**Powered treatment chair for salons**

**Who and why**
Salon operators give facials, massage and manicures in one small room. They need a padded chair that turns into a flat bed at a comfortable height.

**Use**
- Clients up to 150 kg, sitting on the seat or lying along the bed.
- Seat top at 720 mm or lower for getting on, then rising at least 240 mm.
- Separately powered: height; back, from flat to 70° or more; leg rest, from level to 70° or more down; whole top tipping rearward 10° or more.
- Each full movement within 45 s; two minutes' running in any twenty.
- Operators' hands are oily, so powered movements must not need them.
- Flat length 1,750 mm or more; seat 540 mm wide or more.
- Moved by hand: headrest out at least 80 mm, foot end at least 40 mm. Each, drawn out, takes 300 N at its middle.
- Armrests stay level as the back reclines, take 600 N on one, and move clear for getting on.

**Safety**
- No floor bolts. Must not tip on a 5° slope with a client lying at any height.
- Stays put if power fails.
- At least 90 mm under the lowered foot end when pushed in. Drawn out, it gives way to a trapped shoe below 200 N.
- 120 V earthed outlet, 300 W at most. No mains voltage in moving parts.

**Room and surroundings**
- Base on the floor 1,150 x 750 mm at most; floors uneven by 15 mm.
- 100 kg at most, since it is carried in.
- Indoors, with creams, spills and daily wiping.

**Business and making**
- 1,000 a year, middle price.
- The maker is a metalwork and upholstery shop. Hand-welded frames vary by up to 2 mm, and there is no money for injection moulds.

## Design

**1. Loads to design for**

I take margin on the brief: 175 kg to lift, 200 kg sitting still and 750 N on an arm. About 70 kg of the chair moves with the client. The hard cases are:
- lifting from the lowest place;
- lying flat while someone leans on an arm;
- lying on the raised bed, which tries to tip.

**2. Raising the seat without tipping it**

- A single swinging arm would turn the seat by 36° over the rise.
- A telescopic column keeps it level, but its sliding guides need fits of a few tenths of a millimetre over their whole length, and our welded frames vary by up to 2 mm.
- I choose two equal links between a tower and a carrier. They need only pins and bushes.

The links are 600 mm between pins and swing from 25.6° to 61.5°, so the seat rises 600 x (0.879 - 0.432) = 268 mm. The upper pivots stand 80 mm behind and 88 mm above the lower ones. This slant keeps the links 112 to 119 mm apart throughout. Stacked upright at the same spacing, they would close to 57 mm at the top, and the forces from an off-centre client would double.

The lift actuator stands between the links' side rails. At the bottom its lever is 223 mm and the load's is 541 mm: 245 kg x 9.81 x 541/223 = 5.8 kN, on a unit rated 8 kN with a 134 mm stroke.

**3. Keeping the raised bed on its feet**

The links carry the top 255 mm rearward as it rises. The feet stand 1,106 x 544 mm apart, under a cover of 1,148 x 658 mm, just within the brief's limit. A 15 mm steel plate of 410 x 340 mm, 16 kg, lies toward the front of the base. It adds 16.4 kg x 9.81 x 0.78 m = 126 Nm against tipping to the rear.

The rear feet stand 130 mm further out than the front ones, and the base rails run back with them, so all four outriggers are alike. This takes foot room from an operator sitting at the head end. But with the rear feet no further out than the front ones, the empty raised bed would resist only about 398 Nm to the rear, and some 660 N on the headrest's middle, 0.6 m behind them, would tip it. Now 398 + 123 x 9.81 x 0.13 = 555 Nm resists 1.2 kN there, or 1.0 kN with the headrest drawn out. The plate also backs up the cover's sunk deck.

**4. Four movements, one motor at a time**

Hydraulics would need a pump, hoses and holding valves. Electric screw actuators can hold by their own worm and screw when power fails.

| Movement | Range | Largest force | Rating |
|---|---|---|---|
| Lift | 268 mm | 5.8 kN | 8 kN |
| Back | 81° | 7.6 kN | 8 kN |
| Leg rest | 81° | 85 Nm / 58 mm = 1.5 kN | 8 kN |
| Tilt | 12° | 410 Nm / 184 mm = 2.2 kN | 8 kN |

The leg and tilt units bear most at rest, when a 175 kg client sits 200 mm out on the raised leg rest. With the chair's own weight, that puts (343 + 27) Nm / 58 mm = 6.4 kN on the leg's unit and (1,080 + 50) Nm / 184 mm = 6.1 kN on the tilt's. Units of 6 kN would be overloaded, so both are rated 8 kN.

The space under the seat is taken by the lift, tilt and leg drives, so the back's actuator lies inside the back shell. It pushes on a pin 55 mm behind the hinge and 88 mm below it. That gives a lever of 89 mm when flat, where the load is greatest.

Four 24 V, 4 A motors together would draw 384 W. A relay board is to let one run at a time, at 96 W, from a 150 W supply. The model has only the bare board; its relays and interlock have still to be designed. The supply sits in an earthed metal box in the tower, and only 24 V leaves it. A bought foot control runs a motor only while its button is pressed.

**5. Armrests that stay level**

Both arms sit on a shaft through the back frame. At each side a lever and a pair of links tie the shaft to the seat frame as a parallelogram. Its effective lever is never below 35 mm, so there is no dead point. With 750 N pressed 0.43 m ahead of the shaft, the links pull 323 Nm / 35 mm = 9.2 kN, on bushes rated 18.5 kN. Each arm rests on a pinned dog and swings up 100° by hand.

**6. Pads that pull out**

The headrest slides 100 mm on two rods in plastic bushes and is clamped by a knob.

The foot end has another duty: it must ride up when it lands on a shoe. Plain guides 108 mm apart, pushed 380 mm to one side, lock once friction exceeds 108/(2 x 380) = 0.14. So the near rod is hardened and runs in two ball bushes. The far rod has 3 mm of side float each way, more than our welding error. It carries notches for a one-way catch, with three places 28 mm apart. Square faces stop the pad from sliding out, and 30° ramps let it in.

**7. Frames for hand welding**

Most tubes and plates are structural steel; the ballast plate and the headrest's tubes are mild steel. The cross tubes of the links, carrier, seat, back and leg frames are 40 x 40 mm: 2 mm thick generally, 3 mm in both links and where the back actuator bears, and 4 mm where the arm links pull and where the leg actuator bears. A 175 kg client sitting 200 mm out on the raised leg rest would bring a 3 mm tube there to an estimated 347 MPa of 355, and brings the 4 mm one to about 281 MPa. The back and leg hinges are each located at one side, and the other side has 2 mm of extra room. The lift's and tilt's pivots have only 0.5 mm at each side, too little for frames 2 mm out, so they need more room, taken up by shims, before release.

**8. Making**

- **Tubes:** sawn square and drilled in jigs.
- **Plates and ears:** laser-cut. Hinge holes are reamed after welding, so distortion doesn't reach the pins; the arm shaft's bearings are bored loose and welded on a mandrel.
- **Shafts and rods:** turned at the ends, ground and plated.
- **Shells and base covers:** vacuum-formed ABS. This needs draft and round corners, and allows no moulded bosses, so the cushion screws sit in formed pockets.
- **Lift covers:** laser-cut and folded 1.2 mm steel. A rubber strip sheds spills beside the tower.
- **Cushions:** moulded foam on 12 mm plywood under coated cloth. The covers of the headrest and foot pad are to be printed with their warning marks before sewing.
- **Bought:** actuators, supply, foot control, bushes, catch, plungers, levelling feet and fasteners.

**9. Assembly**

1. Weld, ream and coat the frames; press in the bushes.
2. Fit the feet and the electrical box.
3. Pin the links, lift actuator and carrier to the tower.
4. Add the tilt actuator, seat frame and back frame.
5. Tie in and plug the leads, then fit the lift and base covers.
6. Hang the leg frame; fit the arm shaft, links, head slide and arms.
7. Bolt on cushions and shells. The foot pad, its clip, catch and plungers go in before the leg shell.
8. Fit the pillow; test every movement under load, and earth and insulation.

**10. Check against the brief**

- **Lifting 150 kg:** 5.2 kN of 8 by calculation; pivot friction to be tested.
- **Seat height:** met, 648 mm rising to 916 mm. 648 mm is still high for short clients, who may want a step.
- **Back, leg rest, tilt:** met, 81°, 81° and 12°.
- **Speed and duty:** 38 s for the slowest and 117 s for all four at rated speed; to be tested under load.
- **Hands-free control:** met by the foot control, once the relay board is designed.
- **Bed:** met, 1,955 mm long with pads home; seat 600 mm wide.
- **Pull-out:** met, 100 and 56 mm. With 300 N at its middle, the head pad stresses its rods to 120 MPa of 355, and the foot pad its rods to at most 74.
- **Armrests:** level and clear, met. With 175 kg lying and 600 N on one, the back actuator bears at most 7.1 kN, or 7.5 kN with 5 % friction. At my own 175 kg and 750 N, friction uses up the whole 8 kN, so this is measured on the first chair, and to keep that margin the back needs a longer lever or a stronger unit. Strength of the arms under 600 N isn't shown: the stress in their welds and at the shaft's pin holes must be worked out.
- **Tipping:** estimated to stand 15° to the rear with 175 kg lying, as the centre of gravity is 0.85 m up and 0.10 + 0.13 = 0.23 m inside the rear feet. Without their extra 130 mm it would be 6.7°. To be tested.
- **Power failure:** not shown. The four units must hold up to 7.6 kN unpowered, and their orders name no self-locking load; one has to be agreed with the supplier, then tested.
- **Foot end:** gap met, 106 mm. Ride-up force estimated at 110 to 160 N; to be tested.
- **Electrical:** met, 150 W supply and 24 V outside the box.
- **Floor:** met, the base covers 1,148 x 658 mm, and the feet take up 20 mm.
- **Spills and wiping:** to be tested, the printed marks included.
- **Mass:** missed, about 123 kg against 100. Leaving out the ballast plate would still miss it and would cost stability. Before release, at least 23 kg must be made to lift off for carrying, and the buyer has to say whether 100 kg may then hold for the heaviest piece. Which parts come off, and by what joints and plugs, has still to be worked out, and the model doesn't have it.
- **Price:** not costed; parts and working hours at 1,000 a year have to be priced first.

Two misuses remain. The empty raised bed resists 1.2 kN on the headrest's middle, or 1.0 kN with the headrest drawn out, so a 150 kg sitter there still tips it, though not the lowered one. At the leg rest's far end a 175 kg client would tip the lowered chair over its front feet. So marks printed on top of the foot pad and on both sides of the headrest, clear of the pillow, are to forbid sitting there and tell the operator to lower the bed for getting on and off. The instructions must say the same. Neither is in the model yet, so both hazards stay open.

design.py (build123d, millimetres) builds the pieces and their assembly, and ends with product, the parts list, where each made piece names the folder of its shop programs. Its other words: bodies: what moves as one, the first standing still; joins: how the copies of a body hold; joints: a tree, each at 0 in the pose drawn; holds_by: the pair that keeps a setting, or hand, or load; stops: copies that meet at the end of a range; loops: pins that close a linkage; followers: pushed along until they touch; cables: drawn only; order: each copy with the way it comes from, and how far; show: about six seconds of the product at work; comes_out: pulls right out; slings: cloth or cord fast to two bodies; seat: steadied by a rider; carries: the load of its use; yearly: how many are made in a year; spec: the ratings, loads, sizes and flows of such a product. Part 1 of 3:

FILE: design.py
"""Electric treatment chair: parallelogram lift, seat tilt, back and leg section on four 24 V actuators."""
import math
from functools import cache

from build123d import *


# ---- Stock: tubes are width, height, wall
BASE_TUBE, RAIL_TUBE, CROSS_TUBE, HEAD_TUBE = (50, 40, 2.5), (40, 20, 2), (40, 40, 2), (30, 30, 2)
DRIVE_TUBE, TWIST_TUBE = ((*CROSS_TUBE[:2], wall) for wall in (3, 4))  # where the lift and back actuators bear, and where the leg actuator and the arm links do
PLATE, THICK_PLATE, LINK_PLATE, COVER_SHEET, TRAY_SHEET = 6, 10, 5, 1.2, 1.5
WALL, CLOTH, PLY, WRAP, TAPE = 3, 1, 12, 20, 2  # formed ABS, coated cloth, cushion board, cloth turned under the board, hook-and-loop tape
M6_CLEAR, M5_CLEAR, TEE_BARREL = 6.6, 5.5, 8
CLIP_HOLE, CLIP_HIGH = 8, 8.5  # cable clips
RIVET_NUT, RIVET_NUT_HEAD, LINER_D, LINER_WALL = 7, 1, 10, 1.5  # M5 rivet nut; the tube that lines each cushion screw's hole
SHAFT, SHAFT_BUSH, ARM_SHAFT, ARM_BUSH, HINGE_PIN, HINGE_BUSH, EYE_PIN, CROSS_PIN = 20, 23, 25, 28, 12, 14, 10, 8
PIN_PLAY, SHAFT_PLAY, SIDE_PLAY = 0.3, 0.05, 0.5  # in a cut hole, in a bush or reamed hole, and at each side of a welded frame
FLANGE, HINGE_FLANGE, OVERSIZE = 1.5, 1, 0.05  # of the ISO 3547 bushes, in H7 holes
CIRCLIP_GROOVE, CIRCLIP_SLOT = 19, 1.3  # DIN 471 20 x 1.2
NOTCH_R = 10  # corners of routed openings

# ---- Actuators: pin to pin when drawn in, and stroke, both as ordered
LIFT_CLOSED, LIFT_STROKE, TILT_CLOSED, TILT_STROKE = 418, 134, 210, 40
BACK_CLOSED, BACK_STROKE, LEG_CLOSED, LEG_STROKE, LEG_OUT = 304, 134, 273, 103, 3
FORK_Y, LUG_HIGH, MOTOR_ROOM = 17.5, 28, 80  # middle of each lug of a fork; pin above the tube's face; half width of the notches round a motor

# ---- Base
FRAME_Z, BASE_RAIL_Y, BASE_RAIL_HALF = 24, 195, 370
FRAME_TOP = FRAME_Z + BASE_TUBE[1]
TOWER_TUBES_X = (-345, -212)
BASE_PLATE, BASE_PLATE_X = 15, -40  # its 16 kg hold the raised bed down, and it bears the cover's deck
OUTRIGGER_ROOT, FOOT_AT = Vector(325, BASE_RAIL_Y), Vector(488, 272)
REAR_REACH = 130  # the rear feet, with their end of the rails and cover, stand this much further out than the front ones
POST_AT, MID_SCREW_X = Vector(445, 255), 8
CORNERS = [(sx, sy) for sx in (-1, 1) for sy in (-1, 1)]
DECK = FRAME_TOP + RIVET_NUT_HEAD
SKIRT_Z, CREASE_Z, LOBE_Z, SUNK_Z, PLATEAU_Z = 10, 38, 56, 58, DECK + WALL
SEAM_X, TONGUE_X, SLOT_X, SLOT_HALF = -15, -125, -350, 153

# ---- Lift
LINK, LINK_ANGLE, LINK_HIGH = 600, 37, 44
LOWER_PIVOT, UPPER_PIVOT = Vector(-250, 0, 100), Vector(-330, 0, 188)
LOWER, UPPER = (Pos(p) * Rot(0, -LINK_ANGLE, 0) for p in (LOWER_PIVOT, UPPER_PIVOT))
LOWER_END, UPPER_END = ((frame * Pos(LINK, 0, 0)).position for frame in (LOWER, UPPER))
LINK_Y, SHAFT_HALF = 127, 137  # middle of the link rails
LINK_FACE = LINK_Y + THICK_PLATE / 2
CHEEK_Y = LINK_FACE - THICK_PLATE - FLANGE - SIDE_PLAY - PLATE / 2  # middle of the tower and carrier plates
UPPER_TUBE_X, LOWER_TUBE_X, LINK_CLIPS_X = 480, 460, (180, 340)  # along the links
CARRIER_CLIP, SPINE_CLIP = Vector(205, 0, 484), Vector(25, 0, 620)  # for the motor leads
LIFT_FOOT = Vector(TOWER_TUBES_X[1] + BASE_TUBE[0] / 2 + LUG_HIGH, 0, FRAME_Z + BASE_TUBE[1] / 2)
LIFT_TIP = (UPPER * Pos(UPPER_TUBE_X, 0, -CROSS_TUBE[1] / 2 - LUG_HIGH)).position
UPPER_SCREWS, LOWER_SCREWS = (104, 456), (142, 526)
UPPER_BOSS, LOWER_BOSS, BOSS_D, BOSS_THREAD = 14, 10, 14, 14
UPPER_COVER_TOP, LOWER_COVER_DROP, LOWER_COVER_TAPER, COVER_BEND = 28, 81, 4, 4
UPPER_COVER_SPAN, LOWER_COVER_SPAN = (-10, 525), (95, 590)  # the webs between the side walls
COVER_SLIT_X, COVER_SLIT = 478, 12  # in the upper web, in line with each carrier plate
DRIP_STRIP = (10, 2 * LINK_FACE + 16, 10)  # dams the low end of the upper web, and sheds spills beside the tower

# ---- Seat: each section's z = 0 is the underside of its board
SEAT_Z, SEAT_RAIL_Y, SEAT_RAIL_SPAN, SEAT_TUBES_X = 672, 255, (-55, 425), (-25, 380)
SEAT = Pos(0, 0, SEAT_Z)
SEAT_SCREWS = [(x, s * 262) for s in (-1, 1) for x in (18, 378)]
TILT_PIVOT, TILT_Y, BEAM_Y = Vector(40, 0, 608), -60, CHEEK_Y + PLATE + HINGE_FLANGE + SIDE_PLAY
TILT_TIP, TILT_SLOPE = Vector(SEAT_TUBES_X[1], TILT_Y, SEAT_Z - CROSS_TUBE[1] - LUG_HIGH), 32
TILT = Pos(TILT_TIP) * Rot(0, 90 - TILT_SLOPE, 0) * Pos(0, 0, -TILT_CLOSED)
CARRIER_TUBE = Pos(0, -TILT_Y, 0) * TILT * Pos(0, 0, -LUG_HIGH - CROSS_TUBE[1] / 2)
TRAY_RIM, TRAY_PANEL = -5.5, (153, -54, 138, 26)  # the sunk panel in each flank: x, z, long, high
LOOP_X, LOOP_WIRE, LOOP_BEND = 312, 4, 6
LOOP_PATH = [(-24, 0, 0), (-24, -27, 0), (-24, -38, -9), (24, -38, -9), (24, -27, 0), (24, 0, 0)]

# ---- Back: x runs from the hinge to the head, and the near side is +y
BACK_HINGE, BACK_ANGLE = Vector(-117, 0, 656), 81
BACK = Pos(BACK_HINGE) * Rot(0, BACK_ANGLE, 0) * Rot(0, 0, 180)
RAIL_Y = 216  # back and leg rails
RAIL_FACE = RAIL_Y + RAIL_TUBE[0] / 2
BRACKET_FACE = RAIL_FACE - HINGE_FLANGE - SIDE_PLAY
WELD_ROOM = 2  # the near hinge of a section locates it; the far one floats by this much either way
BACK_RAIL_SPAN, BACK_TUBES_X = (67, 610), (375, 535)
BACK_SCREWS = [(x, s * 226) for s in (-1, 1) for x in (100, 592)]
BACK_TIP = Vector(-172, 0, 568)
BACK_EYE_Z, BACK_SHELL_START = -77, 30
_tip = (BACK.inverse() * Pos(BACK_TIP)).position
BACK_EYE = Vector(_tip.X + math.sqrt((BACK_CLOSED + BACK_STROKE) ** 2 - (_tip.Z - BACK_EYE_Z) ** 2), 0, BACK_EYE_Z)
BACK_FOOT = (BACK * Pos(BACK_EYE)).position

# ---- Head and foot slides
ROD_BAR, ROD, ROD_Z, SLEEVE_D, SLEEVE_BORE, SLEEVE_LONG = 15, 14.8, -15.5, 22, 17, 120
SLIDE_FLANGE = 1  # of the plastic bush in each end of a sleeve
HEAD_SLEEVE_X, KNOB_X, KNOB_BOSS_D, KNOB_BOSS_LONG = 562, 23, 12, 9
HEAD_ROD_Y, HEAD_TRAVEL, HEAD_DROP, HEAD_BARS_X, HEAD_BAR_HALF = 50, 100, 5, (690, 850), 115
HEAD = BACK * Pos(0, 0, -HEAD_DROP)
HEAD_SCREWS = [(x, s * 100) for s in (-1, 1) for x in HEAD_BARS_X]
# The foot pad clicks in at home, half out (as it stands) and right out. Fully lowered it is 106 off the floor at home and 51 right out,
# where a one-way catch keeps it from sliding out, and lets it ride up on whatever lies under it.
# The near rod alone guides it, in two ball bushes, so that a push at its edge can't rack it; the far rod floats sideways in its sleeves.
FOOT_ROD_Y, FOOT_STEP, FOOT_BAR_X, FOOT_BAR = 165, 28, 415, (30, 8, 452)
FOOT_ROD_BAR, FOOT_POST, POST_BORE, POST_PIN, POST_HIGH = 16, (FOOT_BAR[0], 25, 40), 16.03, 5, 34  # posts that carry the plated rods, with a spring pin each, and that stop them
BUSH_LONG, BUSH_WIDE, BUSH_AXIS, BUSH_WING, BUSH_HIGH, BUSH_SCREWS = 44, 50, 19, 32.5, 38.5, (34, 36)  # SC16UU housed ball bush, for a 16 h6 shaft
BUSH_STAND, STAND, STAND_X, STAND_END, CLIP_STOP_X = 8, 16, 160, 326, 167  # flat bars under the near bushes and the far sleeves
FOOT_ROD, FOOT_ROD_Z = FOOT_ROD_BAR - SHAFT_PLAY, BUSH_STAND + BUSH_AXIS  # before plating
FLOAT_SLEEVE, FLOAT, FLOAT_PLAY = (20, BUSH_WIDE, 25), 3, 0.4
BUSHES_X, FLOAT_SLEEVES_X = (196, STAND_END - BUSH_LONG / 2), (200, STAND_END - FLOAT_SLEEVE[0] / 2)
BUSH_HOLES = [(x + sx * BUSH_SCREWS[0] / 2, sy * BUSH_SCREWS[1] / 2) for x in BUSHES_X for sx, sy in CORNERS]
FLOAT_HOLES = [(x, s * BUSH_SCREWS[1] / 2) for x in FLOAT_SLEEVES_X for s in (-1, 1)]
CATCH_X, CATCH_D, CATCH_THREAD, CATCH_NUT, CATCH_PIN, CATCH_TRAVEL = 175, 16, 26, 8, 8, 8  # M16 x 1.5 index plunger and its lock nut
TOOTH_FLOOR, TOOTH_SPAN, TOOTH_RAMP = 4, (-5, 3.5), 30  # its notches in the far rod: from the axis; from the square face to the ramp; degrees
CATCH_IN = CATCH_THREAD - CATCH_NUT + CATCH_TRAVEL - FOOT_ROD_Z + TOOTH_FLOOR  # how far the seated pin is pressed in
DETENT_X = 272  # the second lies a step further out
BALL, BALL_OUT, PLUNGER_LONG, PLUNGER_GAP, DIMPLE = 4.5, 1.5, 16, 0.3, 3.6  # M8 ball plunger, and its 90 degree groove across the far rod
BALL_IN = BALL_OUT - BALL / 2 + BALL / math.sqrt(2) - DIMPLE / 2 - PLUNGER_GAP  # how far a seated ball is pressed in
FOOT_SCREWS = [(FOOT_BAR_X, s * 215) for s in (-1, 1)]
ROD_GROOVE_D, CLIP_12 = 12, 1.3  # groove and thickness of the DIN 6799 12 clip

# ---- Leg section: x runs from the hinge to the foot
LEG_HINGE, LEG_ANGLE, LEG_RISE = Vector(468, 0, 658), 78, 14
LEG = Pos(LEG_HINGE) * Rot(0, LEG_ANGLE, 0) * Pos(0, 0, LEG_RISE)
LEG_RAIL_SPAN, LEG_TUBES_X, LEG_EYE, LEG_FOOT_Z = (42, 298), (90, 235), Vector(50, 0, -76), 622
LEG_SCREWS, LEG_TUBE_SCREWS = [(275, s * 222) for s in (-1, 1)], [(LEG_TUBES_X[0], s * 120) for s in (-1, 1)]
LEG_TIP = (LEG * Pos(LEG_EYE)).position
LEG_FOOT = Vector(LEG_TIP.X - math.sqrt((LEG_CLOSED + LEG_OUT) ** 2 - (LEG_TIP.Z - LEG_FOOT_Z) ** 2), 0, LEG_FOOT_Z)
HEAD_ROD_SPAN = (BACK_TUBES_X[0] + CROSS_TUBE[0] / 2, HEAD_BARS_X[1] + HEAD_TUBE[0] / 2 + 2)
FOOT_ROD_SPAN = (LEG_TUBES_X[0] + FOOT_BAR[0] / 2 + FOOT_STEP, FOOT_BAR_X + FOOT_BAR[0] / 2)
HEAD_GROOVE, FOOT_GROOVE = (x - travel - CLIP_12 - span[0]  # from the rod's end
                            for x, travel, span in ((HEAD_SLEEVE_X - SLEEVE_LONG / 2 - SLIDE_FLANGE, HEAD_TRAVEL, HEAD_ROD_SPAN), (CLIP_STOP_X, FOOT_STEP, FOOT_ROD_SPAN)))
HEAD_KNOB, KNOB_STUD = BACK * Pos(HEAD_SLEEVE_X + KNOB_X, -HEAD_ROD_Y, ROD_Z) * Rot(180, 0, 0), 60
TEETH, DIMPLES = ([x - FOOT_ROD_SPAN[0] + k * FOOT_STEP for k in range(-1, last + 1)] for x, last in ((CATCH_X, 1), (DETENT_X, 2)))  # from the rod's end

# ---- Arms
ARM_AXLE, ARM_Y, HUB, HUB_LONG = Vector(317, 0, -36), 385, 35, 40
ARM_PIVOT = (BACK * Pos(ARM_AXLE)).position
ARM_RISE = HUB / 2 + RAIL_TUBE[1]
ARMS = [Pos(ARM_PIVOT) * Pos(0, s * ARM_Y, ARM_RISE) for s in (-1, 1)]
ARM_TUBE_SPAN, ARM_SCREWS = (45, 360), [(130, 0), (330, 0)]
LEVER, LEVER_Y, LINK_BUSH = Vector(-38, 0, -40), 145, 12  # a levelling parallelogram at each side; with 750 N on its arm the link pulls 9.2 kN at most
LEVER_HUB_Y, CROSS_PINS_Y = LEVER_Y - THICK_PLATE / 2 - HUB_LONG / 2, (-10, 10)
BEARING_Y, ARM_PLAY = 176, 0.1
# Each arm turns on the shaft, and rests on a dog that is pinned to it; it swings up past the upright to a second stop
ARM_CHEEK, ARM_SWING, ARM_HALF = 5, 100, RAIL_TUBE[0] / 2
DOG_D, DOG_THICK, DOG_FINGER, DOG_ANGLE, DOG_PIN, STOP_BAR, STOP_R = 40, 20, (32, 14), 150, 10, 12, 27
DOG_Y = ARM_Y - ARM_HALF + SIDE_PLAY + DOG_THICK / 2
ARM_STOPS = [Rot(0, -angle, 0) * Pos(STOP_R, 0, z) for angle, z in ((DOG_ANGLE, STOP_BAR / 2), (DOG_ANGLE - ARM_SWING, -DOG_FINGER[1] - STOP_BAR / 2))]
RAIL_INSIDE = RAIL_Y - RAIL_TUBE[0] / 2
SPACER_D, SPACER_WALL, SPACER_SPAN = 28, 1, (BEARING_Y + THICK_PLATE / 2 + FLANGE + SIDE_PLAY, ARM_Y - ARM_HALF - ARM_CHEEK - SIDE_PLAY)

# ---- Cushions: from x, to x, half width, height, corner, edge, radius of the nose at the back's hinge
PADS = {"seat": (-92, 466, 300, 78, 50, 24, 86), "back": (46, 636, 290, 84, 55, 24, 86), "head": (642, 912, 170, 75, 90, 24, 0),
        "leg": (2, 345, 280, 76, 45, 24, 0), "foot": (374, 486, 250, 76, 45, 24, 0), "arm": (-75, 535, 50, 54, 28, 18, 0), "pillow": (690, 880, 125, 78, 72, 55, 0)}
PAD_SCREWS = {"seat": SEAT_SCREWS, "back": BACK_SCREWS, "head": HEAD_SCREWS, "leg": LEG_SCREWS + LEG_TUBE_SCREWS, "foot": FOOT_SCREWS, "arm": ARM_SCREWS}
PAD_DRAFT, BOARD_INSET = math.tan(math.radians(2)), 2.5
COLLAR_D, COLLAR_THICK, ROD_HOLE = 35, 1.5, FOOT_ROD_BAR + 2
# Room for each foot rod; slots in the boards are from x, to x, y, wide, and channels in the foam from x, to x, half width, high
BOARD_SLOTS = {"leg": [(70, 110, FOOT_ROD_Y, 12), (125, 328, FOOT_ROD_Y, 56)], "foot": [(360, 436, FOOT_ROD_Y, 29)]}
CHANNELS = {"leg": [(70, 360, 14, 42), (154, 332, 28, 49)], "foot": [(360, 436, 19, 43)]}
ROD_HOLES = {name: [Pos(PADS[name][end], s * FOOT_ROD_Y, FOOT_ROD_Z) * Rot(0, turn, 0) for s in (-1, 1)] for name, end, turn in (("leg", 1, 90), ("foot", 0, -90))}
HEAD_END, HEAD_TOP = PADS["head"][1] + CLOTH / 2, PADS["head"][3] + TAPE + CLOTH / 2
PILLOW = HEAD * Pos(0, 0, HEAD_TOP + 1.5 * CLOTH)
STRAP_WIDE, STRAP_PATH = 80, [(715, HEAD_TOP, 0), (HEAD_END, HEAD_TOP, 26), (HEAD_END, -12, 20), (874, -110, 0)]  # x, z, bend radius
_seat_face = lambda z: (PADS["seat"][1] + CLOTH / 2 - PAD_DRAFT * (z + CLOTH), SEAT_Z + z, 0)
_leg_face = lambda z: ((p := (LEG * Pos(PADS["leg"][0] - TAPE - CLOTH / 2 + PAD_DRAFT * (z + CLOTH), 0, z)).position).X, p.Z, 0)
FLAP_WIDE, FLAP_PATH = 460, [_seat_face(4), (*_seat_face(38)[:2], 12), (503, 700, 12), (*_leg_face(26)[:2], 6), _leg_face(54)]
FLAP_TAPE_Z, PILLOW_TAPE_X = 38, 790

# ---- Routed openings: x0, x1, y0, y1, z0, z1
ARM_NOTCH = (-18, 18, 25, 65, -ARM_RISE - SPACER_D / 2 - 2, 10)
OPENINGS = {
    "rear": [(SLOT_X, SEAM_X + 25, -SLOT_HALF, SLOT_HALF, 45, 245)],  # lift
    "front": [*[(TONGUE_X - 15, SEAM_X, *sorted((s * (SLOT_HALF - 1), s * 275)), 5, 75) for s in (-1, 1)],  # both sides of the tongue
              (TONGUE_X - 15, -92, -MOTOR_ROOM, MOTOR_ROOM, 45, 75)],  # lift actuator
    "tray": [(398, 470, -32, 84, -84, 10), (355, 425, -32, 32, -116, 10),  # leg actuator and its pin
             *[(x0, x1, *sorted((s * 221, s * 245)), -43, 10) for s in (-1, 1) for x0, x1 in ((-95, -45), (412, 470))],  # hinge brackets
             *[(x0, x1, -SLOT_HALF, SLOT_HALF, z, 10) for x0, x1, z in ((-95, -40, -50), (-75, 10, -95), (-25, 30, -135), (-5, 322, -170))]],  # lift: open to the rear, so that no edge closes on its cover
    "back": [*[(ARM_AXLE.X - 19, ARM_AXLE.X + 19, *sorted((s * 210, s * 280)), -55, 10) for s in (-1, 1)],  # arm shaft
             *[(600, 645, y - 14, y + 14, -30, 10) for y in (-HEAD_ROD_Y, HEAD_ROD_Y)]],
    "head": [(630, 675, y - 12, y + 12, -20, 10) for y in (-HEAD_ROD_Y, HEAD_ROD_Y)],
    "leg": [(0, 116, -36, 36, -62, 10), *[(0, 62, *sorted((s * 224, s * 248)), -34, 10) for s in (-1, 1)],  # lugs and hinge ears
            (CATCH_X - 40, CATCH_X + 40, FOOT_ROD_Y - 40, FOOT_ROD_Y + 40, -62, 10)],  # for the fingers that pull the catch's knob
    "foot": [],
    "near arm": [ARM_NOTCH], "far arm": [(*ARM_NOTCH[:2], -ARM_NOTCH[3], -ARM_NOTCH[2], *ARM_NOTCH[4:])]}

# ---- Electrics: an earthed box in the tower, whose lid laps over all its walls; only 24 V leaves it, by plugs, and it slides out to the rear
TRAY_SPAN, TRAY_HALF, TRAY_WALL, TRAY_BEND = (-386, -266), 93, 93.5, 1.5
TRAY_SCREW_Y, TRAY_SCREW_PITCH, TRAY_EARS = 104, 26, (44, 222)
TRAY_TOP = DECK + TRAY_SHEET
GUARD_SPAN, GUARD_HALF, GUARD_LIPS = (TRAY_SPAN[0] - TRAY_SHEET, TRAY_SPAN[1] + TRAY_SHEET + SIDE_PLAY), TRAY_HALF + TRAY_SHEET + SIDE_PLAY, (19, 12)
GUARD_TOP = DECK + TRAY_WALL + TRAY_BEND + TRAY_SHEET
INLET_CUT, SOCKET_D, SWITCH_D = (27.5, 32), 16, 20  # IEC 60320 C14, GX16 and the mains switch
INLET, SOCKET, SWITCH, *GUARD_SCREWS = (Pos(TRAY_SPAN[0], y, z) * Rot(0, -90, 0) * Rot(0, 0, -90) for y, z in ((-25, 116), (-80, 112), (28, 118), (-60, GUARD_TOP - 11), (60, GUARD_TOP - 11)))
MOTORS, SOCKET_PITCH = ("tilt", "back", "leg", "lift"), 44
MOTOR_SOCKETS = {name: Pos(TRAY_SPAN[1], (k - 1.5) * SOCKET_PITCH, 135) * Rot(0, 90, 0) for k, name in enumerate(MOTORS)}
SOCKETS = [SOCKET, *MOTOR_SOCKETS.values()]
SUPPLY = Pos(-334.5, 0, TRAY_TOP) * Rot(0, 0, -90)
SUPPLY_HOLES = [(sx * 58.5, sy * 38.5) for sx, sy in CORNERS]
BOARD_SIZE, STANDOFF, RELAY_PITCH = (180, 50, 1.6), 40, 18
BOARD = Pos(-298, 0, TRAY_TOP + STANDOFF) * Rot(0, 0, 90)
BOARD_HOLES = [*[(sx * 86, sy * 19) for sx, sy in CORNERS], (-1, -19), (35, -19)]
TERMINALS = {"supply": (-76, -14), "pedal": (70, 4), **{name: (-10 + RELAY_PITCH * k, -14) for k, name in enumerate(MOTORS)}}
EARTH = Pos(-345, -87, TRAY_TOP)
EARTH_LUGS = [EARTH * Pos(0, 0, 0.5), EARTH * Pos(0, 0, 4.5) * Rot(0, 0, 180)]  # the inlet's lies lowest, under a nut of its own
PEDAL, WALL_PLUG = Pos(-215, 590, 0), Pos(-300, 720, 10)

LOW, HIGH = (Align.CENTER, Align.CENTER, Align.MIN), (Align.CENTER, Align.CENTER, Align.MAX)


# ---------------------------------------------------------------- shapes that many pieces share
def outline(*nodes, inset=0):
    """The face inside a belt that runs anticlockwise round circles (x, y, radius); a negative radius is a hollow."""
    runs = []
    for (ax, ay, ar), (bx, by, br) in zip(nodes, nodes[1:] + nodes[:1]):
        way = math.atan2(by - ay, bx - ax) - math.asin((br - ar) / math.hypot(bx - ax, by - ay))
        out = Vector(math.sin(way), -math.cos(way))
        runs.append((Vector(ax, ay) + out * (ar - inset), Vector(bx, by) + out * (br - inset)))
    with BuildSketch() as face:
        with BuildLine():
            for (start, end), (following, _) in zip(runs, runs[1:] + runs[:1]):
                Line(start, end)
                if (following - end).length > 1e-6:
                    TangentArc(end, following, tangent=end - start)
        make_face()
    return face.sketch


def plate(thick, nodes, holes):
    """A flat plate that stands in XZ; holes are (x, z, diameter)."""
    with BuildPart() as part:
        with BuildSketch(Plane.XZ):
            add(outline(*nodes))
            for x, z, d in holes:
                with Locations((x, z)):
                    Circle(d / 2, mode=Mode.SUBTRACT)
        extrude(amount=thick / 2, both=True)
    return part.part

def tube(stock, span, down=(), across=()):
    """Box tube along X with its top at z = 0; holes are (x, y, diameter, depth) from above and (x, z, diameter) across."""
    wide, high, wall = stock
    with BuildPart() as part:
        with BuildSketch(Plane.YZ.offset(span[0])), Locations((0, -high / 2)):
            RectangleRounded(wide, high, 2 * wall)
            RectangleRounded(wide - 2 * wall, high - 2 * wall, wall, mode=Mode.SUBTRACT)
        extrude(amount=span[1] - span[0])
        for x, y, d, depth in down:
            with Locations((x, y, 0)):
                Hole(d / 2, depth)
        for x, z, d in across:
            with Locations(Pos(x, 0, z) * Rot(90, 0, 0)):
                Hole(d / 2)
    return part.part


def widths(halves, low, high, inset):
    """A trapezoid across the chair, through two (half width, z) pairs."""
    (a, za), (b, zb) = halves
    lean = (b - a) / (zb - za)
    half = lambda z: a + lean * (z - za) - inset * math.hypot(1, lean)
    return [(-half(low), low), (half(low), low), (half(high), high), (-half(high), high)]


def tub(side, halves, corner, edge, inset=0):
    """A drafted block. side: rim, floor, floor, rim as (x, z); halves: half widths at rim and floor."""
    heights = [z for _, z in side]
    with BuildPart() as part:
        with BuildSketch(Plane.XZ):
            Polygon(*side, align=None)
            if inset:
                offset(amount=-inset, kind=Kind.INTERSECTION)
        extrude(amount=400, both=True)
        with BuildSketch(Plane.YZ):
            Polygon(*widths(list(zip(halves, heights)), min(heights) - 5, max(heights) + 5, inset), align=None)
        extrude(amount=1000, both=True, mode=Mode.INTERSECT)
        faces = part.faces().sort_by(Axis.Z)
        fillet(part.edges() - faces[0].edges() - faces[-1].edges(), corner - inset)
        fillet(part.faces().sort_by(Axis.Z)[-1 if heights[1] > heights[0] else 0].edges(), edge - inset)
    return part.part


def hood(nodes, halves, edge, inset):
    """A rounded side profile between two drafted flanks; halves are (half width, z) at its open side and beyond its crown."""
    rim = halves[0][1]
    with BuildPart() as part:
        with BuildSketch(Plane.XZ):
            add(outline(*nodes, inset=inset))
        extrude(amount=400, both=True)
        with BuildSketch(Plane.YZ):
            Polygon(*widths(halves, *sorted(z for _, z in halves), inset), align=None)
        extrude(amount=1000, both=True, mode=Mode.INTERSECT)
        flanks = part.faces().sort_by(Axis.Y)
        fillet([e for e in flanks[0].edges() + flanks[-1].edges() if abs(e.center().Z - rim) > 0.01], edge - inset)
    return part.part


def strip(path, wide):
    """Cloth bent along a path of (x, z, radius)."""
    with BuildPart() as part:
        with BuildSketch(Plane.XZ):
            with BuildLine() as line:
                Polyline([p[:2] for p in path])
                for x, z, radius in path[1:-1]:
                    fillet(line.vertices().sort_by_distance((x, z))[0], radius)
            trace(line_width=CLOTH)
        extrude(amount=wide / 2, both=True)
    return part.part


def xz(point, origin=Vector()):
    return (point - origin).X, (point - origin).Z


def at_corners(point, z):
    """A front corner's place, repeated at all four corners of the base."""
    return [Pos(sx * point.X + min(sx, 0) * REAR_REACH, sy * point.Y, z) for sx, sy in CORNERS]


# ---------------------------------------------------------------- base frame
BASE_CROSS = (BASE_TUBE[0] / 2 - BASE_RAIL_Y, BASE_RAIL_Y - BASE_TUBE[0] / 2)


def make_base_rail():
    return tube(BASE_TUBE, (-BASE_RAIL_HALF - REAR_REACH, BASE_RAIL_HALF), down=[(MID_SCREW_X, 0, RIVET_NUT, 5)])


def make_tower_tube():
    return tube(BASE_TUBE, BASE_CROSS, down=[(sx * TRAY_SCREW_Y, sy * TRAY_SCREW_PITCH / 2, RIVET_NUT, 5) for sx, sy in CORNERS])


def make_base_plate():
    x0, x1, half = BASE_PLATE_X + 10, BASE_RAIL_HALF - 10, BASE_CROSS[1] - 10
    return plate(BASE_PLATE, [(x0, -half, 10), (x1, -half, 10), (x1, half, 10), (x0, half, 10)], [])


def make_outrigger():
    reach = (FOOT_AT - OUTRIGGER_ROOT).length
    return plate(THICK_PLATE, [(0, 0, 42), (reach, 0, 14)], [(reach, 0, 10)])


def make_tower_plate():
    low, up = xz(LOWER_PIVOT), xz(UPPER_PIVOT)
    return plate(PLATE, [(-364, FRAME_TOP, 0), (-194, FRAME_TOP, 0), (*low, 28), (*up, 25)], [(*low, SHAFT), (*up, SHAFT)])


def make_lug():
    return plate(PLATE, [(-16, 0, 0), (16, 0, 0), (0, LUG_HIGH, 15)], [(0, LUG_HIGH, EYE_PIN + PIN_PLAY)])


def boss(long):
    """A welded post, tapped M5 for a cover screw."""
    with BuildPart() as part:
        Cylinder(BOSS_D / 2, long, align=LOW)
        with Locations((0, 0, long)):
            Hole(4.2 / 2)
            Hole(5 / 2, BOSS_THREAD)
    return part.part


def make_cover_post():
    return boss(LOBE_Z - WALL - FRAME_Z)


# ---------------------------------------------------------------- lift
def make_link_rail():
    return plate(THICK_PLATE, [(0, 0, LINK_HIGH / 2), (LINK, 0, LINK_HIGH / 2)], [(0, 0, SHAFT_BUSH), (LINK, 0, SHAFT_BUSH), *[(x, 0, CLIP_HOLE) for x in LINK_CLIPS_X]])


def make_link_tube():
    return tube(DRIVE_TUBE, (THICK_PLATE / 2 - LINK_Y, LINK_Y - THICK_PLATE / 2))


def make_upper_boss():
    return boss(UPPER_BOSS)


def make_lower_boss():
    return boss(LOWER_BOSS)


def make_lift_shaft():  # grooves for DIN 471 20 x 1.2
    with BuildPart() as part:
        Cylinder((SHAFT - SHAFT_PLAY) / 2, 2 * SHAFT_HALF)
        chamfer(part.edges().filter_by(GeomType.CIRCLE), 1)
        with Locations(*[(0, 0, s * (LINK_FACE + SIDE_PLAY + CIRCLIP_SLOT / 2)) for s in (-1, 1)]):
            Cylinder(SHAFT, CIRCLIP_SLOT, mode=Mode.SUBTRACT)
            Cylinder(CIRCLIP_GROOVE / 2, CIRCLIP_SLOT)
    return part.part


def make_carrier_plate():
    low, up, tilt, (x, z) = xz(LOWER_END), xz(UPPER_END), xz(TILT_PIVOT), xz(CARRIER_TUBE.position)
    return plate(PLATE, [(*low, 24), (*up, 38), (*tilt, 17), (95, 512, -32), (x, z, 38)], [(*low, SHAFT), (*up, SHAFT), (*tilt, HINGE_PIN), (*xz(CARRIER_CLIP), CLIP_HOLE)])


def make_carrier_tube():
    return tube(CROSS_TUBE, (PLATE / 2 - CHEEK_Y, CHEEK_Y - PLATE / 2))


def channel(span, half, wall, holes):
    """A folded cover: its web lies on z = 0, and the side walls rise from it to the outline "wall"."""
    bend = COVER_BEND + COVER_SHEET
    with BuildPart() as part:
        with BuildSketch(Plane.YZ.offset(span[0])):
            with Locations((0, bend + 1)):
                RectangleRounded(2 * (half + COVER_SHEET), 2 * bend + 2, bend)
                RectangleRounded(2 * half, 2 * COVER_BEND + 2, COVER_BEND, mode=Mode.SUBTRACT)
            split(bisect_by=Plane.XZ.offset(-bend), keep=Keep.TOP)
        extrude(amount=span[1] - span[0])
        with Locations(*[(0, s * (half + COVER_SHEET / 2), 0) for s in (-1, 1)]):
            add(plate(COVER_SHEET, [(span[0], bend, 0), (span[1], bend, 0), *wall], [(x, z, M5_CLEAR) for x, z in holes]))
    return part.part


def make_upper_cover():
    wall = [(606, 28, 10), (548, 59, 45), (UPPER_COVER_SPAN[0] + 10, 94, 10)]
    with BuildPart() as part:
        add(channel(UPPER_COVER_SPAN, LINK_FACE + UPPER_BOSS, wall, [(x, UPPER_COVER_TOP) for x in UPPER_SCREWS]))
        with BuildSketch(), Locations(*[(UPPER_COVER_SPAN[1], s * CHEEK_Y) for s in (-1, 1)]):
            RectangleRounded(2 * (UPPER_COVER_SPAN[1] - COVER_SLIT_X), COVER_SLIT, 2)
        extrude(amount=COVER_SHEET, mode=Mode.SUBTRACT)
    return part.part


def make_strip(long, wide, high):
    """A length of self-adhesive tape or rubber"""
    with BuildPart() as part:
        Box(long, wide, high, align=LOW)
    return part.part


def make_lower_cover():
    taper = math.radians(LOWER_COVER_TAPER)
    wall = [(590, 116, 110), (684, 88, 14), (55, 130, 10), (52, 62, 10)]
    with BuildPart() as part:
        add(channel(LOWER_COVER_SPAN, LINK_FACE + LOWER_BOSS, wall, [(x * math.cos(taper), LOWER_COVER_DROP - x * math.sin(taper)) for x in LOWER_SCREWS]))
        with BuildSketch(), Locations((LOWER_COVER_SPAN[0], 0)):
            RectangleRounded(200, 2 * MOTOR_ROOM, NOTCH_R)  # for the lift actuator
        extrude(amount=COVER_SHEET, mode=Mode.SUBTRACT)
    return part.part


# ---------------------------------------------------------------- seat frame, in the seat's coordinates
SEAT_ORIGIN, UNDER = SEAT.position, -CROSS_TUBE[1]
REAR_TUBE, FRONT_TUBE = ((x - CROSS_TUBE[0] / 2, x + CROSS_TUBE[0] / 2) for x in SEAT_TUBES_X)
SEAT_CROSS = (RAIL_TUBE[0] / 2 - SEAT_RAIL_Y, SEAT_RAIL_Y - RAIL_TUBE[0] / 2)
_x0, _x1 = REAR_TUBE[0] - PIN_PLAY, REAR_TUBE[1] + PIN_PLAY
SADDLE = [(_x1 + 15, -3, 0), (_x1, -3, 0), (_x1, UNDER, 0), (_x0, UNDER, 0), (_x0, -3, 0), (_x0 - 15, -3, 0)]  # round three sides of the rear tube


def make_seat_rail():
    return tube(RAIL_TUBE, SEAT_RAIL_SPAN, down=[(x, y - SEAT_RAIL_Y, LINER_D, 25) for x, y in SEAT_SCREWS if y > 0])


def make_rear_tube():
    return tube(TWIST_TUBE, SEAT_CROSS)


def make_seat_tube():
    return tube(CROSS_TUBE, SEAT_CROSS)


def make_liner(stock):
    """Welded through a box tube, so that a cushion screw clamps solid metal"""
    with BuildPart() as part:
        Cylinder(LINER_D / 2, stock[1], align=HIGH)
        Hole(LINER_D / 2 - LINER_WALL)
    return part.part


def make_seat_beam():
    pin, x0, x1 = xz(TILT_PIVOT, SEAT_ORIGIN), REAR_TUBE[1], FRONT_TUBE[0]
    return plate(PLATE, [(x0, -2, 0), (x0, UNDER, 0), (*pin, 17), (100, UNDER - 30, -26), (x1, UNDER + 4, 0), (x1, -2, 0)], [(*pin, HINGE_BUSH)])


def make_spine():
    """A pair of these takes the back actuator's rod at one end and the leg actuator at the other."""
    rear, front = xz(BACK_TIP, SEAT_ORIGIN), xz(LEG_FOOT, SEAT_ORIGIN)
    nodes = [(*rear, 15), (-118, -66, 42), (-52, -88, -20), (*front, 15), *SADDLE]
    return plate(PLATE, nodes, [*[(*p, EYE_PIN + PIN_PLAY) for p in (rear, front)], (*xz(SPINE_CLIP, SEAT_ORIGIN), CLIP_HOLE)])


def make_back_bracket():
    pin = xz(BACK_HINGE, SEAT_ORIGIN)
    return plate(THICK_PLATE, [(*pin, 14), (REAR_TUBE[0], UNDER, 0), (REAR_TUBE[0], -2, 0)], [(*pin, HINGE_PIN)])


def make_leg_bracket():
    pin = xz(LEG_HINGE, SEAT_ORIGIN)
    return plate(PLATE, [(FRONT_TUBE[1], -2, 0), (FRONT_TUBE[1], UNDER, 0), (*pin, 12.5)], [(*pin, HINGE_PIN)])


def make_link_bracket():  # its eye hangs low enough to keep the link's pull down at both ends of the recline
    pin = xz(BACK_HINGE + LEVER, SEAT_ORIGIN)
    return plate(THICK_PLATE, [(*pin, 15), (REAR_TUBE[0], -52, 20), (REAR_TUBE[1], -48, 15), *SADDLE], [(*pin, HINGE_BUSH)])


def make_wire_loop():
    with BuildPart() as part:
        with BuildLine() as path:
            FilletPolyline(LOOP_PATH, radius=LOOP_BEND)
        with BuildSketch(Plane(LOOP_PATH[0], z_dir=(0, -1, 0))):
            Circle(LOOP_WIRE / 2)
        sweep(path=path.line)
    return part.part


# ---------------------------------------------------------------- back, leg, head and foot frames
FRAME_CROSS = (-RAIL_INSIDE, RAIL_INSIDE)


def make_back_rail():
    return tube(RAIL_TUBE, BACK_RAIL_SPAN, down=[(x, y - RAIL_Y, LINER_D, 25) for x, y in BACK_SCREWS if y > 0])


def make_leg_rail():
    return tube(RAIL_TUBE, LEG_RAIL_SPAN, down=[(x, y - RAIL_Y, LINER_D, 25) for x, y in LEG_SCREWS if y > 0])


def make_back_tube():
    return tube(DRIVE_TUBE, FRAME_CROSS)


def make_head_guide_tube():
    return tube(CROSS_TUBE, FRAME_CROSS, across=[(s * HEAD_ROD_Y, ROD_Z, SLEEVE_D) for s in (-1, 1)])


def make_leg_tube():
    return tube(TWIST_TUBE, FRAME_CROSS, down=[(y, 0, LINER_D, 45) for _, y in LEG_TUBE_SCREWS])


def make_foot_guide_tube():
    return tube(CROSS_TUBE, FRAME_CROSS)


def make_back_ear():
    return plate(PLATE, [(0, 0, 14), (56, -13, 11), (80, -20, 0), (135, -20, 0), (135, -2, 0), (44, 18, -20)], [(0, 0, HINGE_BUSH)])


def make_leg_ear():
    return plate(PLATE, [(0, -LEG_RISE, 12.5), (50, -24, 8), (110, -18, 0), (110, -2, 0)], [(0, -LEG_RISE, HINGE_BUSH)])


def crank_lug(tube_x, eye):
    """An actuator lug under a cross tube."""
    return plate(PLATE, [(tube_x + 16, UNDER, 0), (tube_x - 24, UNDER, 0), (*xz(eye), 15), (tube_x + 6, UNDER - 14, 10)], [(*xz(eye), EYE_PIN + PIN_PLAY)])


def make_back_lug():
    return crank_lug(BACK_TUBES_X[0], BACK_EYE)


def make_leg_lug():
    return crank_lug(LEG_TUBES_X[0], LEG_EYE)


def make_arm_bearing():
    axle, face = xz(ARM_AXLE), BACK_TUBES_X[0] - CROSS_TUBE[0] / 2
    return plate(THICK_PLATE, [(face, -4, 0), (*axle, 21), (face + 34, UNDER, 0), (face, UNDER, 0)], [(*axle, ARM_BUSH)])


def make_guide_sleeve():
    with BuildPart() as part:
        Cylinder(SLEEVE_D / 2, SLEEVE_LONG)
        Hole(SLEEVE_BORE / 2)
        with Locations(Pos(SLEEVE_D / 2, 0, KNOB_X) * Rot(0, 90, 0)):
            Hole(KNOB_BOSS_D / 2, SLEEVE_D / 2)
    return part.part


def make_knob_boss():  # tapped M6
    return make_ring(6, KNOB_BOSS_D, KNOB_BOSS_LONG)


def slide_rod(d, span, groove=None):
    """The groove is for a DIN 6799 12 clip, which is the outer stop."""
    with BuildPart() as part:
        Cylinder(d / 2, span[1] - span[0], align=LOW)
        chamfer(part.edges().filter_by(GeomType.CIRCLE), 1)
        if groove:
            with Locations((0, 0, groove - 0.05)):
                Cylinder(d, CLIP_12 + 0.05, align=LOW, mode=Mode.SUBTRACT)
                Cylinder(ROD_GROOVE_D / 2, CLIP_12 + 0.05, align=LOW)
    return part.part


def make_head_rod():
    return slide_rod(ROD, HEAD_ROD_SPAN, HEAD_GROOVE)


def make_guide_rod(groove=FOOT_GROOVE):
    with BuildPart() as part:
        add(slide_rod(FOOT_ROD, FOOT_ROD_SPAN, groove))
        with Locations(Pos(0, 0, FOOT_BAR_X - FOOT_ROD_SPAN[0]) * Rot(90, 0, 0)):
            Hole(POST_PIN / 2)
    return part.part


def make_foot_rod():
    """Each notch meets the catch with a square face on the way out, and with a ramp on the way in"""
    (face, ramp), deep = TOOTH_SPAN, FOOT_ROD_BAR / 2 - TOOTH_FLOOR
    with BuildPart() as part:
        add(make_guide_rod(groove=None))
        with BuildSketch(Plane.XZ):
            with Locations(*[(TOOTH_FLOOR, z) for z in TEETH]):
                Polygon((0, face), (deep, face), (deep, ramp + deep / math.tan(math.radians(TOOTH_RAMP))), (0, ramp), align=None)
            with Locations(*[(FOOT_ROD / 2, z) for z in DIMPLES]):
                RegularPolygon(DIMPLE / 2, 4)
        extrude(amount=FOOT_ROD, both=True, mode=Mode.SUBTRACT)
    return part.part


def stand(start, thick, threads):
    """A flat bar along the leg section; threads are (x, y, diameter)."""
    with BuildPart() as part:
        with Locations((start, 0, 0)):
            Box(STAND_END - start, BUSH_WIDE, thick, align=(Align.MIN, Align.CENTER, Align.MIN))
        for x, y, d in threads:
            with Locations((x, y, 0)):
                Hole(d / 2)
    return part.part


def make_sleeve_stand():  # tapped M16 x 1.5 for the catch, M8 for the ball plungers and M4 for the sleeves
    return stand(STAND_X, STAND, [(CATCH_X, 0, CATCH_D), *[(DETENT_X + k * FOOT_STEP, 0, 8) for k in (0, 1)], *[(*p, 4) for p in FLOAT_HOLES]])


def make_bush_stand():  # tapped M4
    return stand(CLIP_STOP_X + PLATE, BUSH_STAND, [(*p, 4) for p in BUSH_HOLES])


def make_clip_stop():  # keeps the rod's clip off the ball bush's seal
    return plate(PLATE, [(-15, 0, 0), (15, 0, 0), (0, FOOT_ROD_Z, 15)], [(0, FOOT_ROD_Z, ROD_HOLE)])

def make_float_sleeve():
    with BuildPart() as part:
        Box(*FLOAT_SLEEVE, align=LOW)
        with BuildSketch(Plane.YZ), Locations((0, FOOT_ROD_Z - STAND)):
            SlotCenterToCenter(2 * FLOAT, FOOT_ROD_BAR + FLOAT_PLAY)
        extrude(amount=FLOAT_SLEEVE[0], both=True, mode=Mode.SUBTRACT)
        with GridLocations(0, BUSH_SCREWS[1], 1, 2):
            Hole(4.5 / 2)
    return part.part


def make_foot_post():  # the pair is reamed in one jig after welding
    with BuildPart() as part:
        Box(*FOOT_POST, align=LOW)
        for turn, d in ((Rot(0, 90, 0), POST_BORE), (Rot(90, 0, 0), POST_PIN)):
            with Locations(Pos(0, 0, FOOT_ROD_Z) * turn):
                Hole(d / 2)
    return part.part


def make_post():
    with BuildPart() as part:
        Box(*FOOT_BAR[:2], POST_HIGH, align=LOW)
    return part.part


def make_head_bar():
    return tube(HEAD_TUBE, (-HEAD_BAR_HALF, HEAD_BAR_HALF), down=[(y, 0, LINER_D, 35) for _, y in HEAD_SCREWS[::2]], across=[(s * HEAD_ROD_Y, ROD_Z + HEAD_DROP, ROD_BAR) for s in (-1, 1)])

def make_foot_bar():
    with BuildPart() as part:
        Box(FOOT_BAR[0], FOOT_BAR[2], FOOT_BAR[1], align=HIGH)
        with Locations(*[(0, y) for _, y in FOOT_SCREWS]):
            Hole(M6_CLEAR / 2)
    return part.part


def make_foot_collar():
    """Covers the hole where a rod enters the foot pad."""
    return make_ring(FOOT_ROD_BAR + 0.2, COLLAR_D, COLLAR_THICK)


# ---------------------------------------------------------------- arms
def make_arm_shaft():
    with BuildPart() as part:
        Cylinder((ARM_SHAFT - ARM_PLAY) / 2, 2 * (ARM_Y + ARM_HALF + ARM_CHEEK + 2))
        chamfer(part.edges().filter_by(GeomType.CIRCLE), 1)
        with Locations(*[Pos(0, 0, s * LEVER_HUB_Y + y) * Rot(0, 90, 0) for s in (-1, 1) for y in CROSS_PINS_Y]):
            Hole(CROSS_PIN / 2)
        with Locations(*[Pos(0, 0, s * DOG_Y) * Rot(90, 0, 0) for s in (-1, 1)]):
            Hole(DOG_PIN / 2)
    return part.part


def make_arm_dog():
    with BuildPart() as part:
        with BuildSketch(Plane.XZ):
            Circle(DOG_D / 2)
            with Locations(Rot(0, 0, DOG_ANGLE)):
                Rectangle(*DOG_FINGER, align=(Align.MIN, Align.MAX))
            Circle(ARM_SHAFT / 2, mode=Mode.SUBTRACT)
        extrude(amount=DOG_THICK / 2, both=True)
        Hole(DOG_PIN / 2)
    return part.part


def make_arm_cheek():
    """One at each side of the arm tube, from the shaft to under the hand; square holes locate the stops."""
    nodes = [(-52, 0, 0), (-45, -18, 8), (5, -22, 39), (100, -141, -105), (495, -7, 5), (500, 0, 0)]
    with BuildPart() as part:
        add(plate(ARM_CHEEK, nodes, [(0, -ARM_RISE, ARM_SHAFT)]))
        with Locations((0, 0, -ARM_RISE)), Locations(*ARM_STOPS):
            Box(STOP_BAR + 0.2, ARM_CHEEK, STOP_BAR + 0.2, mode=Mode.SUBTRACT)
    return part.part


def make_arm_stop():
    with BuildPart() as part:
        Box(STOP_BAR, 2 * (ARM_HALF + ARM_CHEEK), STOP_BAR)
    return part.part


def make_arm_hub():
    with BuildPart() as part:
        Box(HUB, HUB_LONG, HUB)
        with Locations(Rot(90, 0, 0)):
            Hole(ARM_SHAFT / 2)
        with Locations(*[Pos(0, y, 0) * Rot(0, 90, 0) for y in CROSS_PINS_Y]):
            Hole(CROSS_PIN / 2)
    return part.part


def make_arm_spacer():
    with BuildPart() as part:
        Cylinder(SPACER_D / 2, SPACER_SPAN[1] - SPACER_SPAN[0], align=LOW)
        Hole(SPACER_D / 2 - SPACER_WALL)
    return part.part


def make_arm_tube():
    return tube(RAIL_TUBE, ARM_TUBE_SPAN, down=[(x, y, LINER_D, 25) for x, y in ARM_SCREWS])


def make_arm_lever():
    return plate(THICK_PLATE, [(0, 0, 26), (*xz(LEVER), 14)], [(0, 0, ARM_SHAFT + 1), (*xz(LEVER), HINGE_BUSH)])


def make_arm_link():
    """One at each side of the lever; the waist passes the hub."""
    long = ARM_AXLE.length
    return plate(LINK_PLATE, [(0, 0, 12), (28, 22, -20), (28, long - 22, -20), (0, long, 12), (-28, long - 22, -20), (-28, 22, -20)], [(0, z, HINGE_PIN) for z in (0, long)])


# ---------------------------------------------------------------- formed covers: body(0) is the outside, body(WALL) the tool
def base_plan(inset):
    quarter = [(561, 110, -100), (446, 266, 63), (280, 379, -120)]
    half = quarter + [(-x - REAR_REACH, y, r) for x, y, r in quarter[::-1]]
    return outline(*half, *[(x, -y, r) for x, y, r in half[::-1]], inset=inset)


def base_slab(inset):
    """The skirt and its chamfer, under a top that falls away to the four lobes."""
    half = [(600, -20, 5), (600, LOBE_Z - 5, 5), (434, LOBE_Z + 80, -80), (BASE_RAIL_HALF, PLATEAU_Z - 70, 70)]
    with BuildPart() as part:
        for z, lean in ((0, 0), (CREASE_Z - 0.42 * inset, 3), (PLATEAU_Z + 7 - inset, 29 - 0.5 * inset)):
            with BuildSketch(Plane.XY.offset(z)):
                add(base_plan(lean + inset))
        loft(ruled=True)
        with BuildSketch(Plane.XZ):
            add(outline(*half, *[(-x - REAR_REACH, z, r) for x, z, r in half[::-1]], inset=inset))
        extrude(amount=400, both=True, mode=Mode.INTERSECT)
        fillet(part.edges(Select.NEW), 8 - inset)
    return part.part


@cache
def rear_body(inset):
    with BuildPart() as part:
        add(hood([(-410, 0, 20), (32, 0, 20), (-233, 158, 60), (-347, 200, 35)], ((206, 45), (179, 245)), 14, inset))
        add(base_slab(inset))
        fillet(part.edges(Select.NEW), 2 + inset)
    return part.part


def pocketed(body, recesses, inset, mouth=6):
    with BuildPart() as part:
        add(body)
        add(recesses, mode=Mode.SUBTRACT)
        fillet(part.edges(Select.NEW), mouth - inset)
    return part.part


@cache
def front_body(inset):
    return pocketed(base_slab(inset), tub([(-230, 80), (-200, SUNK_Z), (268, SUNK_Z), (320, 80)], (178, 156), 30, 8, -inset), inset)


def pockets(screws, floor, inset, out=90):
    """Formed recesses whose floors lie against the frame; with "out" they run out through the side wall."""
    recess = tub([(-23, -110), (-15, -WALL), (15 + out, -WALL), (23 + out, -110)], (24, 16), 14, 3, -inset)
    return [Pos(x, y, floor) * Rot(0, 0, math.copysign(90, y)) * recess for x, y in screws]


@cache
def tray_body(inset):
    """The rim band, the step with its pockets and panels, and the skirt round the carrier."""
    step = tub([(-75, -14), (-46, -91), (420, -75), (446, -14)], (285, 232), 30, 10, inset)
    x, z, long, high = TRAY_PANEL
    lean = math.atan2(285 - 232, 91 - 14)
    panel = tub([(-long / 2 - 8, 3), (-long / 2, -1), (long / 2, -1), (long / 2 + 8, 3)], (high / 2 + 8, high / 2), 8, 2, -inset)
    panels = [Pos(x, s * (285 + (z + 14) * math.tan(lean)), z) * Rot(-s * (90 + math.degrees(lean)), 0, 0) * panel for s in (-1, 1)]
    band = -RAIL_TUBE[1] - WALL
    with BuildPart() as part:
        add(tub([(-81, 15), (-77, band), (450, band), (454, 15)], (290, 287), 35, 7, inset))
        add(pocketed(step, pockets(SEAT_SCREWS, -RAIL_TUBE[1], inset) + panels, inset))
        add(tub([(-24, -52), (9, -139), (338, -165), (424, -52)], (215, 195), 30, 14, inset))
    return part.part


@cache
def back_body(inset):
    with BuildPart() as part:
        add(hood([(-20, 30, 25), (-24, -86, 25), (320, 489, 600), (596, -53, 25), (601, 30, 25)], ((273, 15), (188, -120)), 16, inset))
        add(tub([(-30, -90), (-10, -125), (260, -125), (440, -90)], (145, 40), 20, 14, inset))  # swells over the actuator
        fillet(part.edges(Select.NEW), 14 + inset)
    return pocketed(part.part, pockets(BACK_SCREWS, -RAIL_TUBE[1], inset), inset)


@cache
def head_body(inset):
    body = tub([(648, 15), (654, -73), (874, -55), (897, 15)], (153, 138), 60, 14, inset)
    return pocketed(body, pockets(HEAD_SCREWS, -HEAD_TUBE[1], inset), inset, 4)


@cache
def leg_body(inset):
    body = tub([(7, 15), (60, -58), (336, -43), (341, 15)], (261, 249), 20, 10, inset)
    return pocketed(body, pockets(LEG_SCREWS, -RAIL_TUBE[1], inset) + pockets(LEG_TUBE_SCREWS, UNDER, inset, 0), inset)


@cache
def foot_body(inset):
    body = tub([(375, 15), (380, -42), (448, -38), (492, 15)], (243, 232), 20, 8, inset)
    return pocketed(body, pockets(FOOT_SCREWS, -FOOT_BAR[1], inset), inset, 4)


@cache
def arm_body(inset):
    """A shallow tray with a swelling round the hub and a dome under the tip."""
    with BuildPart() as part:
        add(hood([(-50, 30, 14), (-46, -18, 14), (5, -22, 44), (100, -141, -100), (510, -4, 13), (512, 30, 13)], ((46, 15), (39, -75)), 9, inset))
        with BuildSketch(Plane.XZ):
            with Locations((458, 52)):
                Circle(85 - inset)
            split(bisect_by=Plane.XZ.offset(-8), keep=Keep.TOP)
        revolve(axis=Axis((0, 0, 8), (1, 0, 0)))
    return pocketed(part.part, pockets(ARM_SCREWS, -RAIL_TUBE[1], inset, 0), inset, 4)


def screwed(screws, floor):
    return [(Pos(x, y, floor) * Rot(180, 0, 0), M6_CLEAR) for x, y in screws]


CAPPED = at_corners(POST_AT, LOBE_Z) + [Pos(MID_SCREW_X, s * BASE_RAIL_Y, PLATEAU_Z) for s in (-1, 1)]
DRILLED = {  # place and diameter; each place's z points out of the shell
    "rear": [(p, M5_CLEAR) for p in CAPPED[:2]] + [(p * Pos(0, 0, 15), d) for p, d in ((INLET, 50), (SOCKET, 50), (SWITCH, 40))],  # room for fingers
    "front": [(p, M5_CLEAR) for p in CAPPED[2:]],
    "tray": screwed(SEAT_SCREWS, -RAIL_TUBE[1]),
    "back": screwed(BACK_SCREWS, -RAIL_TUBE[1]) + [(BACK.inverse() * HEAD_KNOB * Pos(0, 0, KNOB_STUD), 10)],
    "head": screwed(HEAD_SCREWS, -HEAD_TUBE[1]),
    "leg": screwed(LEG_SCREWS, -RAIL_TUBE[1]) + screwed(LEG_TUBE_SCREWS, UNDER),
    "foot": screwed(FOOT_SCREWS, -FOOT_BAR[1]),
    "near arm": screwed(ARM_SCREWS, -RAIL_TUBE[1]), "far arm": screwed(ARM_SCREWS, -RAIL_TUBE[1])}


def under(z=-CLOTH):
    return Plane((0, 0, z), z_dir=(0, 0, -1))


def shell(name, body, *trims):
    """A formed skin: trimmed by planes, routed and drilled."""
    with BuildPart() as part:
        add(body(0))
        add(body(WALL), mode=Mode.SUBTRACT)
        for plane in trims:
            split(bisect_by=plane)
        for x0, x1, y0, y1, z0, z1 in OPENINGS[name]:
            with BuildSketch(Plane.XY.offset(z0)), Locations(((x0 + x1) / 2, (y0 + y1) / 2)):
                RectangleRounded(x1 - x0, y1 - y0, NOTCH_R)
            extrude(amount=z1 - z0, mode=Mode.SUBTRACT)
        for place, d in DRILLED[name]:
            with Locations(place):
                Cylinder(d / 2, 24, mode=Mode.SUBTRACT)
    return part.part


def make_rear_cover():
    return shell("rear", rear_body, Plane.XY.offset(SKIRT_Z), Plane((SEAM_X - 0.5, 0, 0), z_dir=(-1, 0, 0)))


def make_front_cover():
    return shell("front", front_body, Plane.XY.offset(SKIRT_Z), Plane.YZ.offset(TONGUE_X))


def make_seat_tray():
    return shell("tray", tray_body, under(TRAY_RIM))


def make_back_shell():
    return shell("back", back_body, under(), Plane.YZ.offset(BACK_SHELL_START))


def make_head_shell():
    return shell("head", head_body, under())


def make_leg_shell():
    return shell("leg", leg_body, under())


def make_foot_shell():
    return shell("foot", foot_body, under())


def make_near_arm_shell():
    return shell("near arm", arm_body, under())
